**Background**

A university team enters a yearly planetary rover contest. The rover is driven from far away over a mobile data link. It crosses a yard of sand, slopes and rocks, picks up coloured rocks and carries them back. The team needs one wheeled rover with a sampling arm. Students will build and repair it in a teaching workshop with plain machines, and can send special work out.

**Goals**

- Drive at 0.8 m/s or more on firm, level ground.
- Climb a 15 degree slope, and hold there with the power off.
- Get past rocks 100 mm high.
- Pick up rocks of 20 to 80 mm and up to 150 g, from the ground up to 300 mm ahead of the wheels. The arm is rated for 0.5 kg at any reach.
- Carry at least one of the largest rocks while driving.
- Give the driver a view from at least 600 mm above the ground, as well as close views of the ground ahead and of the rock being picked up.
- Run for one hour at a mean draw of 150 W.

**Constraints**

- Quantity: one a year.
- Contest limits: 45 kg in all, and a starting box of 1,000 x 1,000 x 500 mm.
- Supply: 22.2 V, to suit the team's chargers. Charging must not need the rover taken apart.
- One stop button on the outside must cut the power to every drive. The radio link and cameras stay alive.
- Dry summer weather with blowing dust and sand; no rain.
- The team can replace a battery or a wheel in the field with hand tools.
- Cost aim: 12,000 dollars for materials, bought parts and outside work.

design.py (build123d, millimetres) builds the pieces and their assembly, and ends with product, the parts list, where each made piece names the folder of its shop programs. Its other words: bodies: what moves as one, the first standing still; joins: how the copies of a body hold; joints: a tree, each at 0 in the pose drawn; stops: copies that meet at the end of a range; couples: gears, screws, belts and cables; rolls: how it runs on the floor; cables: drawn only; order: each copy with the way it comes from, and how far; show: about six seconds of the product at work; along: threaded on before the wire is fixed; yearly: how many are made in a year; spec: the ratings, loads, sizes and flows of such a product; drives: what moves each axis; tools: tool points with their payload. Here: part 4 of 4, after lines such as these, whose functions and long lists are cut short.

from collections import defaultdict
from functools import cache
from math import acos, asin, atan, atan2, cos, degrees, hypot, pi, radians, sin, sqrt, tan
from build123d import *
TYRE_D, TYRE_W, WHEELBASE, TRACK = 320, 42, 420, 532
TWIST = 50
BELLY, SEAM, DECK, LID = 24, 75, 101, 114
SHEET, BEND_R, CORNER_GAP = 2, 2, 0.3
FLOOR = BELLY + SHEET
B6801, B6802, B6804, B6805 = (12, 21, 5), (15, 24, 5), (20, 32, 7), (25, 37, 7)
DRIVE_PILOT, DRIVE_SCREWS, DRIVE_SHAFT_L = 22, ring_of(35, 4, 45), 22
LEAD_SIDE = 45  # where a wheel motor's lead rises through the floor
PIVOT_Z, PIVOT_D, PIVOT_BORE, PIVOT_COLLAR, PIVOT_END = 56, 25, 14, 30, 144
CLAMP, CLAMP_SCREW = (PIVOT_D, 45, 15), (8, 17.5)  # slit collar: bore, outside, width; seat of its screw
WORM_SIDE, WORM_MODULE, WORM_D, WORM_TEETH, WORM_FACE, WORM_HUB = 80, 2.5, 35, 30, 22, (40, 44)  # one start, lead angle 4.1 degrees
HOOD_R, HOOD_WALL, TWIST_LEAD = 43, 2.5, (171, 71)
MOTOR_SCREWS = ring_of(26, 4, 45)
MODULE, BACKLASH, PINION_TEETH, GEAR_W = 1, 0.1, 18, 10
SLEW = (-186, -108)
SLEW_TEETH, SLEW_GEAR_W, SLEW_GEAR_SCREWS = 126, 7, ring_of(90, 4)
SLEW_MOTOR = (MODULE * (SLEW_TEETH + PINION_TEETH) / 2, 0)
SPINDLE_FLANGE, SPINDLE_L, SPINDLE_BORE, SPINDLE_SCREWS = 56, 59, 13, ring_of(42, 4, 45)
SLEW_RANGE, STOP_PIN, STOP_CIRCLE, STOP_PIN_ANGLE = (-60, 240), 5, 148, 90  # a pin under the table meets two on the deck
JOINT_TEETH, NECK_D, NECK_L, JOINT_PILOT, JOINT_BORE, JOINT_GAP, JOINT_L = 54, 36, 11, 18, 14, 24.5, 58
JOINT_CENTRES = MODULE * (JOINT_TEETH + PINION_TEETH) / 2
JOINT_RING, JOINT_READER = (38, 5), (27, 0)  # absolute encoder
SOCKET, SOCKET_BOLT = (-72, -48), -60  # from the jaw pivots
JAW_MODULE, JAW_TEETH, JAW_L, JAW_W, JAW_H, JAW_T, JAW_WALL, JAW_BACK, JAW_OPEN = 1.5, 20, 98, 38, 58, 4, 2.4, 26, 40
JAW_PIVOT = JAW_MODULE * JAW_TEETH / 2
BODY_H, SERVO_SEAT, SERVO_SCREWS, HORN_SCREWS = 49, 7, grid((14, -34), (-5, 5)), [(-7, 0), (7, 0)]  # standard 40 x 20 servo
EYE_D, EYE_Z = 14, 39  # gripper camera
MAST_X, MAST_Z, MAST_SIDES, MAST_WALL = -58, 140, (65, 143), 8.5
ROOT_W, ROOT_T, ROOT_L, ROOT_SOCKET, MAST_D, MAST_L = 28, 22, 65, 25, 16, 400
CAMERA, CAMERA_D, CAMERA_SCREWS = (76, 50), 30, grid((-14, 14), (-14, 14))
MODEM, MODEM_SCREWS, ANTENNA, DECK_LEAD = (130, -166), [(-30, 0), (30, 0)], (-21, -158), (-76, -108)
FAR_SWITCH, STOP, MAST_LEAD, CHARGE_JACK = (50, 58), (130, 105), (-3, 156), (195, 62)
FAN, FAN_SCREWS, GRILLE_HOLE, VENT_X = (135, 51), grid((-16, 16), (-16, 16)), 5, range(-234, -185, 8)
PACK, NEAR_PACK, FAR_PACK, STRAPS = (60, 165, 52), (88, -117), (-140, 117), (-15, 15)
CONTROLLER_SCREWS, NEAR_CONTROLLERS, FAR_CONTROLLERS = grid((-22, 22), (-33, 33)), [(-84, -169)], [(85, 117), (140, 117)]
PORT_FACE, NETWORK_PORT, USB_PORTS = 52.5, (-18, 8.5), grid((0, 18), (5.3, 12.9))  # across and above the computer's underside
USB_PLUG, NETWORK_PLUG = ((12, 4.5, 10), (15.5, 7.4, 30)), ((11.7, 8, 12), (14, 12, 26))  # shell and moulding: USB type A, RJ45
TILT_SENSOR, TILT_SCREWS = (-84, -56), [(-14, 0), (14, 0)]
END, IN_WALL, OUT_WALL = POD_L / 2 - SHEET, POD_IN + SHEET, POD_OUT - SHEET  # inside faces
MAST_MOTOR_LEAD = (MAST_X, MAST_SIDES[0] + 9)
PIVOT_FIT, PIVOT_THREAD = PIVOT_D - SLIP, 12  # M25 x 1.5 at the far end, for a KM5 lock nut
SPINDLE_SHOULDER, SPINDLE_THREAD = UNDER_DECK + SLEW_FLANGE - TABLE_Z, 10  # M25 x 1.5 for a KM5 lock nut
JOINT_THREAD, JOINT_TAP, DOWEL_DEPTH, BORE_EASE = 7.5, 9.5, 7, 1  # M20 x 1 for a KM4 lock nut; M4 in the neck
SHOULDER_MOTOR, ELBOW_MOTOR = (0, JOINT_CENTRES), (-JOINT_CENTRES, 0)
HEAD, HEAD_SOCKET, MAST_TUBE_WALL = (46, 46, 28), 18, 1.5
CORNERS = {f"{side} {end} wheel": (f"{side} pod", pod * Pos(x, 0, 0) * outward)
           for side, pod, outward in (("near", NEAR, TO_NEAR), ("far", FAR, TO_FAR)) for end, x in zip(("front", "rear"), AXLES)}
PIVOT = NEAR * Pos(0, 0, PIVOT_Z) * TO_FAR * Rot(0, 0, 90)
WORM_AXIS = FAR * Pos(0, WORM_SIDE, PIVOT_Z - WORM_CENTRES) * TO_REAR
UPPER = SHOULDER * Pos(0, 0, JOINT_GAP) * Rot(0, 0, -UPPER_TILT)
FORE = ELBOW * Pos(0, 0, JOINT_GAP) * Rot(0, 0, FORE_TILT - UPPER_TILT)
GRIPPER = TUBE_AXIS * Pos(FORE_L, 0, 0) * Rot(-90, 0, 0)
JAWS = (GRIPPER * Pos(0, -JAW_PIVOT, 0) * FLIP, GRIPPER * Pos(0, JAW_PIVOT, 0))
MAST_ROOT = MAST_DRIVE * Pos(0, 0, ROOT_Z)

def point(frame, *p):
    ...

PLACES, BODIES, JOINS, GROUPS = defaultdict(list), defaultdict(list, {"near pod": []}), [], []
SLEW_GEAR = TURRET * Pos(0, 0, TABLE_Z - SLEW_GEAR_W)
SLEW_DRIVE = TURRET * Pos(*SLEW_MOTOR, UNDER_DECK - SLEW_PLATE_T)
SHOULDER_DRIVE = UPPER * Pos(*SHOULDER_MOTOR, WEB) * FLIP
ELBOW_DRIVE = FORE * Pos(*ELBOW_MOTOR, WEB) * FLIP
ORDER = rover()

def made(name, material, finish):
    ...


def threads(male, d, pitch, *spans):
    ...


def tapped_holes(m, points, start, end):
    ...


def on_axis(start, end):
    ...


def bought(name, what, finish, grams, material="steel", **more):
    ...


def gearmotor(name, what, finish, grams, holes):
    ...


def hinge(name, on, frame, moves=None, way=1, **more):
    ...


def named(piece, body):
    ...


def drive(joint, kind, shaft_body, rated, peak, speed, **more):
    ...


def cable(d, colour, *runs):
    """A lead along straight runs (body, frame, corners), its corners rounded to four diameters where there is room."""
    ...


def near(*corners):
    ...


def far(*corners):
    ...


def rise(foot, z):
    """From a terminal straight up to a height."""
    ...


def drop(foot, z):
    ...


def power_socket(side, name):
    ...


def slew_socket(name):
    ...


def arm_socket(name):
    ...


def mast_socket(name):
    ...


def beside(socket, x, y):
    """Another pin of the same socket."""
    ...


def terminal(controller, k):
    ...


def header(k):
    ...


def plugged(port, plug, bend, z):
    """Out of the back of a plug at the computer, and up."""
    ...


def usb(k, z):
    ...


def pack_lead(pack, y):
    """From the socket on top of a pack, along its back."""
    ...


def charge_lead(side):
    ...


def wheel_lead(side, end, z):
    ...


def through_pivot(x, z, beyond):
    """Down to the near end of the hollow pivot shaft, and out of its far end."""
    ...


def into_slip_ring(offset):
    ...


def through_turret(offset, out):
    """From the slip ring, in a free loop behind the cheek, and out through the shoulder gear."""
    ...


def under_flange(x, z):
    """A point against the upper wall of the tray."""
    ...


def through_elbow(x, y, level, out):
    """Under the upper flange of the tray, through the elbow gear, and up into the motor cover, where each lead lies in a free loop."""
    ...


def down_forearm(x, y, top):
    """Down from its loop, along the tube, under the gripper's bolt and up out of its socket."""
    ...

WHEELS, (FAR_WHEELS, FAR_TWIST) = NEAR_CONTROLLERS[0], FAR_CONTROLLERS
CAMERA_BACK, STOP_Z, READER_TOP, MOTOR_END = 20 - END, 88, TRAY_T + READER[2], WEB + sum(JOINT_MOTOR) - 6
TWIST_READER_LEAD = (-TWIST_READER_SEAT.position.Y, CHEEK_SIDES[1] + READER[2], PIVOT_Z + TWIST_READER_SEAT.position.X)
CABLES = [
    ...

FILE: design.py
    cable(2, "red", near(*rise(power_socket(-1, "fan"), 84), *drop((END - 5, -FAN[0], FAN[1] + 20), 84))),
    # near pod, motors
    cable(5, "black", near(*rise(terminal(WHEELS, 1), 77), (-91, -58, 77), *wheel_lead(-1, 0, 77))),
    cable(5, "black", near(*rise(terminal(WHEELS, 4), 86), (-66, -105, 89), (170, -105, 89), *wheel_lead(-1, 1, 86))),
    cable(4, "black", near((SLEW[0] + SLEW_MOTOR[0], SLEW[1] + 15.5, 40), (SLEW[0] + SLEW_MOTOR[0], -74, 40), (SLEW[0] + SLEW_MOTOR[0], -74, 70), *drop(slew_socket("motor B"), 70))),
    # near pod, signals
    cable(3, "grey", near(*rise(header(0), 83), (-50, -134, 83), *drop(terminal(WHEELS, 3), 83))),
    cable(3, "grey", near(*rise(terminal(WHEELS, 0), 62), *drop(beside(slew_socket("bus in"), 1, 0), 62))),
    cable(3, "grey", near(*rise((*TILT_SENSOR, FLOOR + 14), 83), (-50, -88, 83), *drop(header(5), 83))),
    cable(2.5, "grey", near((*ANTENNA, DECK - 9), (*ANTENNA, 80), (-5, -192, 80), (140, -192, 80), *drop(header(1), 66))),
    cable(3, "black", near(*usb(0, 88), (60, -64, 88), (-232, -66, 88), (-232, -CAMERA[0], CAMERA[1]), (CAMERA_BACK, -CAMERA[0], CAMERA[1]))),
    cable(4.5, "black", near(*plugged(NETWORK_PORT, NETWORK_PLUG, 20, 89), (110, -90, 89), *rise((*DECK_LEAD, 84), 117), (-66, -150, 112), (-58, -184, 104), (6, -187, 104),
                             (60, MODEM[1], 108), (MODEM[0] - 42, MODEM[1], 108))),
    # through the twist joint: front camera, mast camera, bus, stop loop
    cable(3, "black", near(*usb(3, 94)), *through_pivot(-3, 3, 166), far((-3, 166, 90), (-40, 150, 92), (-185, 130, 89), (-224, CAMERA[0], CAMERA[1]), (CAMERA_BACK, CAMERA[0], CAMERA[1]))),
    cable(3, "black", near(*usb(2, 94)), *through_pivot(MAST_LEAD[0], -3, MAST_LEAD[1]), far((*MAST_LEAD, 85), (*MAST_LEAD, 178), (-30, 149, 178)),
          ("mast", MAST_ROOT, [(28, 0, -12), (28, 0, ROOT_T / 2), (MAST_L - HEAD[0] / 2 + 5, 0, ROOT_T / 2)])),
    cable(3, "grey", near(*rise(header(2), 94)), *through_pivot(3, -3, 172), far((74, 172, PIVOT_Z - 3), (74, 172, 78), *drop(terminal(FAR_WHEELS, 1), 78))),
    cable(3, "yellow", near(*rise(power_socket(-1, "stop"), 94)), *through_pivot(3, 3, 160), far((3, 160, 91), (95, STOP[1], STOP_Z), (STOP[0] - 10, STOP[1], STOP_Z))),
    # far pod
    cable(6, "red", far(*pack_lead(FAR_PACK, 185), (-100, 185, BELLY + PACK[2] + 6), (-70, 185, 50), (90, 185, 50), (140, 185, 78), (power_socket(1, "battery")[0], 185, 78),
                        *drop(power_socket(1, "battery"), 78))),
    cable(3, "red", far(*charge_lead(1))),
    cable(6, "red", far(*rise(power_socket(1, "drive 1"), 68), *drop(terminal(FAR_WHEELS, 4), 68))),
    cable(4, "red", far(*rise(power_socket(1, "drive 2"), 76), *drop(terminal(FAR_TWIST, 4), 76))),
    cable(2.5, "red", far(*rise(power_socket(1, "logic"), 72), *drop(beside(mast_socket("bus in"), 0, -5), 72))),
    cable(2.5, "yellow", far(*rise(power_socket(1, "brakes"), 64), *drop(terminal(FAR_TWIST, 5), 64))),
    cable(2.5, "yellow", far(*rise(beside(terminal(FAR_TWIST, 5), 0, -3), 60), *drop(terminal(FAR_WHEELS, 5), 60))),
    cable(3, "red", far(*rise(power_socket(1, "switch"), 62), (248, 120, 62), (232, *FAR_SWITCH), (END - 15, *FAR_SWITCH))),
    cable(3, "yellow", far(*rise(power_socket(1, "stop"), 76), (170, STOP[1], STOP_Z), (STOP[0] + 10, STOP[1], STOP_Z))),
    cable(2, "red", far(*rise(power_socket(1, "fan"), 54), (END - 5, 96, 54), (END - 5, FAN[0] - 20, 54))),
    cable(5, "black", far(*rise(terminal(FAR_WHEELS, 0), 84), (-130, 128, 90), *wheel_lead(1, 0, 84))),
    cable(5, "black", far(*rise(terminal(FAR_WHEELS, 3), 64), (100, LEAD_SIDE, 64), *wheel_lead(1, 1, 64))),
    cable(5, "black", far(*rise((*TWIST_LEAD, 16.5), 84), *drop(terminal(FAR_TWIST, 3), 84))),
    cable(4, "black", far((*MAST_MOTOR_LEAD, MAST_Z - 15.5), (*MAST_MOTOR_LEAD, 92), (-62, 137, 96), (78, 137, 96), *drop(mast_socket("motor A"), 96))),
    cable(3, "grey", far(TWIST_READER_LEAD, (TWIST_READER_LEAD[0], 177, 44), (113, 177, 42), (113, 177, 74), *drop(mast_socket("angle B"), 74))),
    cable(3, "grey", far(*rise(terminal(FAR_WHEELS, 2), 56), (92, 157, 72), (128, 157, 72), *drop(terminal(FAR_TWIST, 2), 56))),
    cable(4, "black", far(*rise(terminal(FAR_TWIST, 0), 78), *drop(mast_socket("bus in"), 78))),
    # arm: bus and gripper camera, below and above the slip ring
    cable(5, "black", near(*rise(slew_socket("bus out"), 67), (SLEW[0], -48, 67), (SLEW[0], -48, 35), *into_slip_ring(1.7))),
    cable(3, "black", near(*usb(1, 83), (60, -76, 83), (-224, -76, 83), (-224, SLEW[1] + 2.6, 60), (-224, SLEW[1] + 2.6, 35), *into_slip_ring(-2.6))),
    cable(5, "black", *through_turret(1.7, 54), ("upper arm", UPPER, drop(arm_socket("bus in"), 50))),
    cable(3, "black", *through_turret(-2.6, 48), ("upper arm", UPPER, [(34, 8, 48), (48, 44, 16), under_flange(70, 5.6)]), *through_elbow(-3, -2, 5.6, 76), down_forearm(38, 5, 72),
          ("forearm", GRIPPER, [(SOCKET[1] + 3.5, 5, 20), (-60, 9, 20), (-92, 9, 20), (-92, 0, EYE_Z), (SOCKET[0] - 4, 0, EYE_Z)])),
    # arm: motors, encoders and servo
    cable(4, "red", ("upper arm", UPPER, [(13.5, JOINT_CENTRES, MOTOR_END), (40, JOINT_CENTRES, MOTOR_END), (60, 32, 36), *drop(arm_socket("motor A"), 36)])),
    cable(2.5, "grey", ("upper arm", UPPER, [*rise((*JOINT_READER, READER_TOP), 38), *drop(arm_socket("angle A"), 32)])),
    cable(4, "black", ("upper arm", UPPER, [*rise(arm_socket("motor B"), 34), (160, 38, 30)]), *through_elbow(0, 4, 12.2, 52),
          ("forearm", FORE, [(30, 24, 54), (52, -14, 62), (0, -13, MOTOR_END), (ELBOW_MOTOR[0] + 12.5, -5, MOTOR_END)])),
    cable(2.5, "grey", ("upper arm", UPPER, [*rise(arm_socket("angle B"), 30), (150, 42, 26)]), *through_elbow(1, -4.6, 15.8, 64),
          ("forearm", FORE, drop((*JOINT_READER, READER_TOP), 64))),
    cable(1.3, "black", ("upper arm", UPPER, [*rise(arm_socket("servo"), 28), (140, 40, 26)]), *through_elbow(3, 0.8, 8.6, 70), down_forearm(42, -4, 64),
          ("forearm", GRIPPER, [(SOCKET[1] + 3.5, -3, 20), (13, 4, 20), (13, 4, -15), (22, 4, -15), (22, -JAW_PIVOT, -15), (13.5, -JAW_PIVOT, -15)])),
]

AL, SHEET_AL, HARD_AL, STAINLESS, STEEL = "aluminium 6061-T6", "aluminium 5052-H32", "aluminium 7075-T6", "stainless steel 303", "alloy steel 42CrMo4"
WHITE, BLACK, BARE = "white paint", "#1d1d20 anodised aluminium", "aluminium"
SCREW_STANDARDS = {"Cap screw": "ISO4762", "Button screw": "ISO7380", "Countersunk screw": "ISO10642", "Set screw": "ISO4026", "Tapping screw": "TAPPING"}
MOTOR_HOLES, DRIVE_HOLES = tapped_holes(3, MOTOR_SCREWS, 0, -7), tapped_holes(4, DRIVE_SCREWS, 0, -9)

PIECES = {}
for material, finish, names in (
        (SHEET_AL, WHITE, ["Near tub", "Far tub", "Deck", "Lid", "Battery hatch"]),
        (SHEET_AL, "#b4aaa0 anodised aluminium", ["Wheel disc"]),
        (AL, WHITE, ["Turntable", "Forearm tube"]),
        (AL, "#a88d74 anodised aluminium", ["Upper arm"]),
        (AL, "#7d7d80 anodised aluminium", ["Rim", "Turret cheek", "Hub cap", "Pinion cage"]),
        (AL, BLACK, ["Bearing block", "Motor flange", "Bearing plate", "Hub", "Elbow plate", "Mast tube", "Mast block", "Worm housing", "Worm motor plate", "Worm end plate"]),
        (AL, BARE, ["Crossmember", "Bulkhead", "Slew pillar", "Deck pillar", "Lid pillar", "Pivot spacer", "Bearing cheek", "Hub block", "Slew plate", "Slew housing", "Spindle",
                    "Spindle spacer", "Joint spacer"]),
        (HARD_AL, BLACK, ["Slew gear", "Mast root"]),
        (STAINLESS, "stainless steel", ["Seal sleeve"]),
        (STEEL, "zinc steel", ["Axle", "Pivot shaft", "Mast axle"]),
        (STEEL, "blackened steel", ["Coupling", "Worm", "Joint gear", "Pinion", "Slew pinion"]),  # these run in grease
        ("felt", "black felt", ["Slew skirt"]),
        ("PA12", "white plastic", ["Gear cover", "Motor cover", "Gripper body", "Jaw"]),
        ("PA12", "black plastic", ["Sample cup", "Mast head", "Mast rest", "Worm hood"]),
        ("PA12", "#232d3a plastic", ["Mast housing", "Mast cover"]),
        ("FR4", "black", ["Joint board", "Power board"])):
    for name in names:
        PIECES |= made(name, material, finish)
PIECES["Pivot shaft"] |= threads(True, PIVOT_D, 1.5, on_axis(PIVOT_END, PIVOT_END - PIVOT_THREAD))
PIECES["Spindle"] |= threads(True, B6805[0], 1.5, on_axis(-SPINDLE_L, SPINDLE_THREAD - SPINDLE_L))
PIECES["Joint gear"] |= threads(True, B6804[0], 1, on_axis(JOINT_L, JOINT_L - JOINT_THREAD))
SPECIAL_BEARINGS = {size: f"flanged ball bearing {size}-2RS" for size in ("F6802", "F6804", "F6805")}
SPECIAL_BEARINGS |= {"7004": "angular contact ball bearing 7004 AC-2RS", "6801": "ball bearing 6801-2RS"}
for name in PLACES:
    kind, _, size = name.rpartition(" ")
    if kind in SCREW_STANDARDS:
        PIECES[name] = {"bought": f"{SCREW_STANDARDS[kind]} {size}", "finish": "stainless steel"}
    elif kind in ("Inner ring", "Outer ring"):
        PIECES[name] = {"bought": SPECIAL_BEARINGS[size], "finish": "steel", "material": "steel"} if size in SPECIAL_BEARINGS else {"bought": f"BEARING {size}"}
    elif kind == "Dowel":
        PIECES[name] = {"bought": f"ISO2338 {size}", "finish": "stainless steel"}
PIECES |= {"Insert M3": {"bought": "INSERT M3x4"}, "Insert M4": {"bought": "INSERT M4x6"}, "Clinch nut M3": {"bought": "CLINCH M3"}, "Clinch nut M4": {"bought": "CLINCH M4"},
           "Standoff M3": {"bought": "STANDOFF M3x8"}, "Standoff M2.5": {"bought": "STANDOFF M2.5x8"}, "Lock nut M3": {"bought": "ISO10511 M3"},
           "Lock nut M4": {"bought": "ISO10511 M4"}, "Charge socket": {"bought": "JACK 5.5x2.1"}, "Charge socket nut": {"bought": "ISO4035 M8x1"}}
SERVO, SLIP_RING_UNIT = "standard metal-gear servo 5 V 1.9 A 2.8 N m", "capsule slip ring 12.5 mm, 12 x 2 A and USB 2.0"
for piece in (
        gearmotor("Wheel", "DC motor with planetary gearbox, 42 mm, 24 V 70 W, 71:1, with spring-applied brake 0.3 N m and quadrature encoder", "black paint", 920, DRIVE_HOLES),
        gearmotor("Twist", "DC motor with planetary gearbox, 42 mm, 24 V 70 W, 49:1, with spring-applied brake 0.3 N m and quadrature encoder", "black paint", 830, DRIVE_HOLES),
        gearmotor("Slew", "flat brushless motor with built-in driver and planetary gearbox, 32 mm, 24 V 15 W, 79:1", "steel", 240, MOTOR_HOLES),
        gearmotor("Mast", "flat brushless motor with built-in driver and planetary gearbox, 32 mm, 24 V 15 W, 411:1", "steel", 270, MOTOR_HOLES),
        gearmotor("Joint", "flat brushless motor with built-in driver and planetary gearbox, 32 mm, 24 V 15 W, 411:1, with spring-applied brake 0.04 N m", "steel", 310, MOTOR_HOLES),
        bought("Servo", SERVO, "black plastic", 60, "ABS"),
        bought("Servo horn", SERVO, "aluminium", 5, "aluminium", **tapped_holes(3, HORN_SCREWS, JAW_H / 2 - JAW_T, JAW_H / 2 - JAW_T - 4.5)),
        bought("Grip pad", "self-adhesive rubber strip 6 x 2, 64 long", "black rubber", 1, "rubber NBR"),
        bought("Worm wheel", "throated worm wheel, module 2.5, 30 teeth, one start, right hand, CuSn12, bore 25 with keyway", "bronze", 920, "phosphor bronze"),
        bought("Clamp collar", "slit clamp collar 25 x 45 x 15", "blackened steel", 115, **threads(False, 6, 1, [(x, CLAMP_SCREW[1], CLAMP[2] / 2) for x in (-0.75, -14)])),
        bought("Twist encoder ring", "magnetic ring 25 x 42 for an absolute encoder", "dark grey plastic", 35),
        bought("Joint encoder ring", "magnetic ring 20 x 38 for an absolute encoder", "steel", 28),
        bought("Encoder head", "read head 5 V of an absolute ring encoder, PWM output", "black plastic", 6, "ABS"),
        bought("Slip ring", SLIP_RING_UNIT, "black plastic", 12, "PA6"),
        bought("Slip ring core", SLIP_RING_UNIT, "black plastic", 2, "PA6"),
        bought("Arm buffer", "rubber buffer 20 x 12.5 with M5 insert", "black rubber", 9, "rubber NR", **tapped_holes(5, [(0, 0)], 0, 7)),
        bought("Shim ring", "shim ring DIN 988 15 x 21 x 1", "steel", 1.3),
        bought("USB plug", "moulded USB type A plug of a camera lead", "black plastic", 6, "PVC"),
        bought("Network plug", "RJ45 plug of the modem's lead", "black plastic", 5, "PVC"),
        bought("Tyre", "foam-filled treaded tyre 40-239, 320 x 42", "#2b2a2c rubber", 900, "rubber"),
        bought("Lip seal", "radial shaft seal 20 x 30 x 5", "black rubber", 4, "rubber NBR"),
        bought("Edge seal", "self-adhesive edge seal for 2 mm sheet", "black rubber", 25, "rubber EPDM"),
        bought("Grommet", "slit cable grommet 5 x 14 for 2 mm sheet", "black rubber", 1, "rubber EPDM"),
        bought("Hub key", "parallel key DIN 6885 A 5 x 5 x 20", "steel", 4),
        bought("Stub key", "parallel key DIN 6885 A 4 x 4 x 16", "steel", 2),
        bought("Pivot key", "parallel key DIN 6885-3 A 8 x 5 x 40", "steel", 12),
        bought("Shaft nut M25", "lock nut DIN 981 KM5, M25 x 1.5", "steel", 28, **threads(False, 25, 1.5, on_axis(0, 7))),
        bought("Shaft nut M20", "lock nut DIN 981 KM4, M20 x 1", "steel", 19, **threads(False, 20, 1, on_axis(0, 6))),
        bought("Shoulder screw", "shoulder screw 4 x 5, M3", "steel", 2, **threads(True, 3, 0.5, on_axis(0, -4))),
        bought("Board spacer", "nylon spacer 3.2 x 6 x 5", "white plastic", 0.1, "PA6"),
        bought("Tie mount", "self-adhesive cable tie mount 20 x 20", "black plastic", 1.5, "PA6"),
        bought("Battery", "hard-case lithium-ion battery pack 22.2 V 8 Ah with protection board, thermistor and XT60 socket", "blue plastic", 1150, "ABS"),
        bought("Battery strap", "hook-and-loop battery strap 20 mm", "black fabric", 8, "fabric"),
        bought("Motor controller", "dual DC motor controller 24 V 2 x 15 A with RS-485, encoder inputs and current limit", "dark grey paint", 90, "aluminium", **tapped_holes(3, CONTROLLER_SCREWS, 0, 7)),
        bought("Computer", "single-board computer 5 V 7 W with RS-485, four USB ports and a powered network port", "green plastic", 70, "FR4"),
        bought("Tilt sensor", "inertial tilt sensor 5 V", "orange plastic", 25, "ABS", **tapped_holes(3, TILT_SCREWS, 0, 7)),
        bought("Modem", "outdoor cellular modem 5 V 3 W, Ethernet", "black plastic", 90, "ASA"),
        bought("Antenna", "GPS puck antenna with receiver 5 V, M10 stud", "dark grey plastic", 40, "ASA", **threads(True, 10, 1, on_axis(0, -9))),
        bought("Antenna nut", "panel nut M10 x 1", "steel", 3, **threads(False, 10, 1, on_axis(0, 4))),
        bought("Camera", "USB camera 5 V 1 W, 36 mm case", "#1c2430 plastic", 45, "ABS", **tapped_holes(3, CAMERA_SCREWS, 0, -8)),
        bought("Gripper camera", "USB bullet camera 5 V 1 W, 14 mm", "black plastic", 15, "ABS"),
        bought("Fan", "fan 40 x 10, 5 V 1 W, with filter", "black plastic", 16, "PBT-GF30"),
        bought("Stop button", "latching emergency stop button 22 mm, two normally closed contacts", "red plastic", 45, "PA6", **threads(True, 22, 1, on_axis(0, -14))),
        bought("Master switch", "toggle switch 28 V 3 A, M6 bush", "steel", 5, **threads(True, 6, 0.75, on_axis(5, -SHEET))),
        bought("Switch nut", "panel nut M6 x 0.75", "steel", 0.4, **threads(False, 6, 0.75, on_axis(0, 2))),
        bought("Stop button nut", "panel nut M22 x 1", "black plastic", 3, "PA6", **threads(False, 22, 1, on_axis(0, 5)))):
    PIECES |= piece

JOINT_RATIO, RAISED = JOINT_TEETH / PINION_TEETH, {"shoulder": 70}

product = {
    "name": "Split-body sample-return rover",
    "yearly": 1,
    "pieces": PIECES,
    "bodies": dict(BODIES),
    "joins": JOINS,  # shaft nuts and all screws into metal also take medium thread locker, which is not listed
    "joints": [
        hinge("twist", "near pod", PIVOT, "far pod", range=[-45 - TWIST, 60 - TWIST]),
        hinge("worm", "far pod", WORM_AXIS),
        *[hinge(wheel, pod, corner * Pos(0, 0, TRACK / 2), way=1 if pod == "far pod" else -1) for wheel, (pod, corner) in CORNERS.items()],
        hinge("slew", "near pod", SLEW_GEAR, "turret", range=list(SLEW_RANGE), after=RAISED),
        hinge("slew pinion", "near pod", SLEW_DRIVE),
        hinge("shoulder", "turret", UPPER, "upper arm", range=[-5, 115], after={"slew": 195, "elbow": 170}),  # folded, or over the deck, it goes no lower than 0
        hinge("shoulder pinion", "upper arm", SHOULDER_DRIVE, way=-1),
        hinge("elbow", "upper arm", FORE, "forearm", way=-1, range=[0, 170], after=RAISED),
        hinge("elbow pinion", "forearm", ELBOW_DRIVE),
        hinge("jaw", "forearm", JAWS[0], range=[0, JAW_OPEN], after=RAISED | {"elbow": 60}),
        hinge("idle jaw", "forearm", JAWS[1], way=-1, range=[-JAW_OPEN, 0]),
        hinge("mast", "far pod", MAST_ROOT, way=-1, range=[0, 120]),
    ],
    "stops": [{"joint": "slew", "at": end, "between": ["Dowel 5x12-1", f"Dowel 5x16-{k}"]} for k, end in enumerate(SLEW_RANGE, 1)]
    + [{"joint": "mast", "at": 0, "between": ["Mast tube-1", "Mast rest-1"]}],
    "couples": [
        {"follows": "worm", "drive": "twist", "ratio": -WORM_TEETH, "between": ["Worm-1", "Worm wheel-1"]},
        {"follows": "slew pinion", "drive": "slew", "ratio": -SLEW_TEETH / PINION_TEETH, "between": ["Slew pinion-1", "Slew gear-1"]},
        {"follows": "shoulder pinion", "drive": "shoulder", "ratio": JOINT_RATIO, "between": [named("Pinion", "shoulder pinion"), named("Joint gear", "turret")]},
        {"follows": "elbow pinion", "drive": "elbow", "ratio": JOINT_RATIO, "between": [named("Pinion", "elbow pinion"), named("Joint gear", "upper arm")]},
        {"follows": "idle jaw", "drive": "jaw", "ratio": -1, "between": ["Jaw-2", "Jaw-1"]},
    ],
    "drives": [
        *[drive(wheel, "Wheel", wheel, 7.5, 20, 360, brake=True) for wheel in CORNERS],
        drive("twist", "Twist", "worm", 55, 70, 17, brake=True),
        drive("slew", "Slew", "slew pinion", 7.8, 12, 30),
        drive("shoulder", "Joint", "shoulder pinion", 17, 22, 14, brake=True),
        drive("elbow", "Joint", "elbow pinion", 17, 22, 14, brake=True),
        drive("mast", "Mast", "mast", 4, 6, 18),
        {"joint": "jaw", "by": ["Servo-1", "Servo horn-1"], "rated": 1.2, "peak": 2.8, "speed": 60},
    ],
    # the arm reaches out only with all four wheels down; on three, with the arm stowed, the rover tips at 16 degrees
    "tools": [{"on": "Gripper body-1", "at": point(GRIPPER, (JAW_BACK + JAW_L) / 2, 0, 0), "payload_kg": 0.5}],
    "rolls": {"along": [1, 0, 0], "wheels": [[wheel, named("Tyre", wheel)] for wheel in CORNERS if wheel != "far front wheel"]},
    "cables": CABLES,
    "order": ORDER,
    "show": [
        {"move": {"roll": -300, "far front wheel": -110, "mast": 90, "shoulder": 90}, "seconds": 1.2},
        {"move": {"elbow": 125, "twist": -25}, "seconds": 0.7},
        {"move": {"slew": 195, "jaw": JAW_OPEN}, "seconds": 1},
        {"move": {"shoulder": 12, "elbow": 82, "mast": 120}, "seconds": 0.7},
        {"move": {"jaw": 4}, "seconds": 0.3},
        {"move": {"shoulder": 90, "elbow": 125, "mast": 90}, "seconds": 0.6},
        {"move": {"slew": 2}, "seconds": 1},
        {"move": {"shoulder": 48, "elbow": 92, "twist": 0}, "seconds": 0.6},
        {"move": {"jaw": JAW_OPEN}, "seconds": 0.3},
    ],
    "spec": {"grams": 31500, "volts": 22.2, "watts": 150, "run_hours": 1},
}
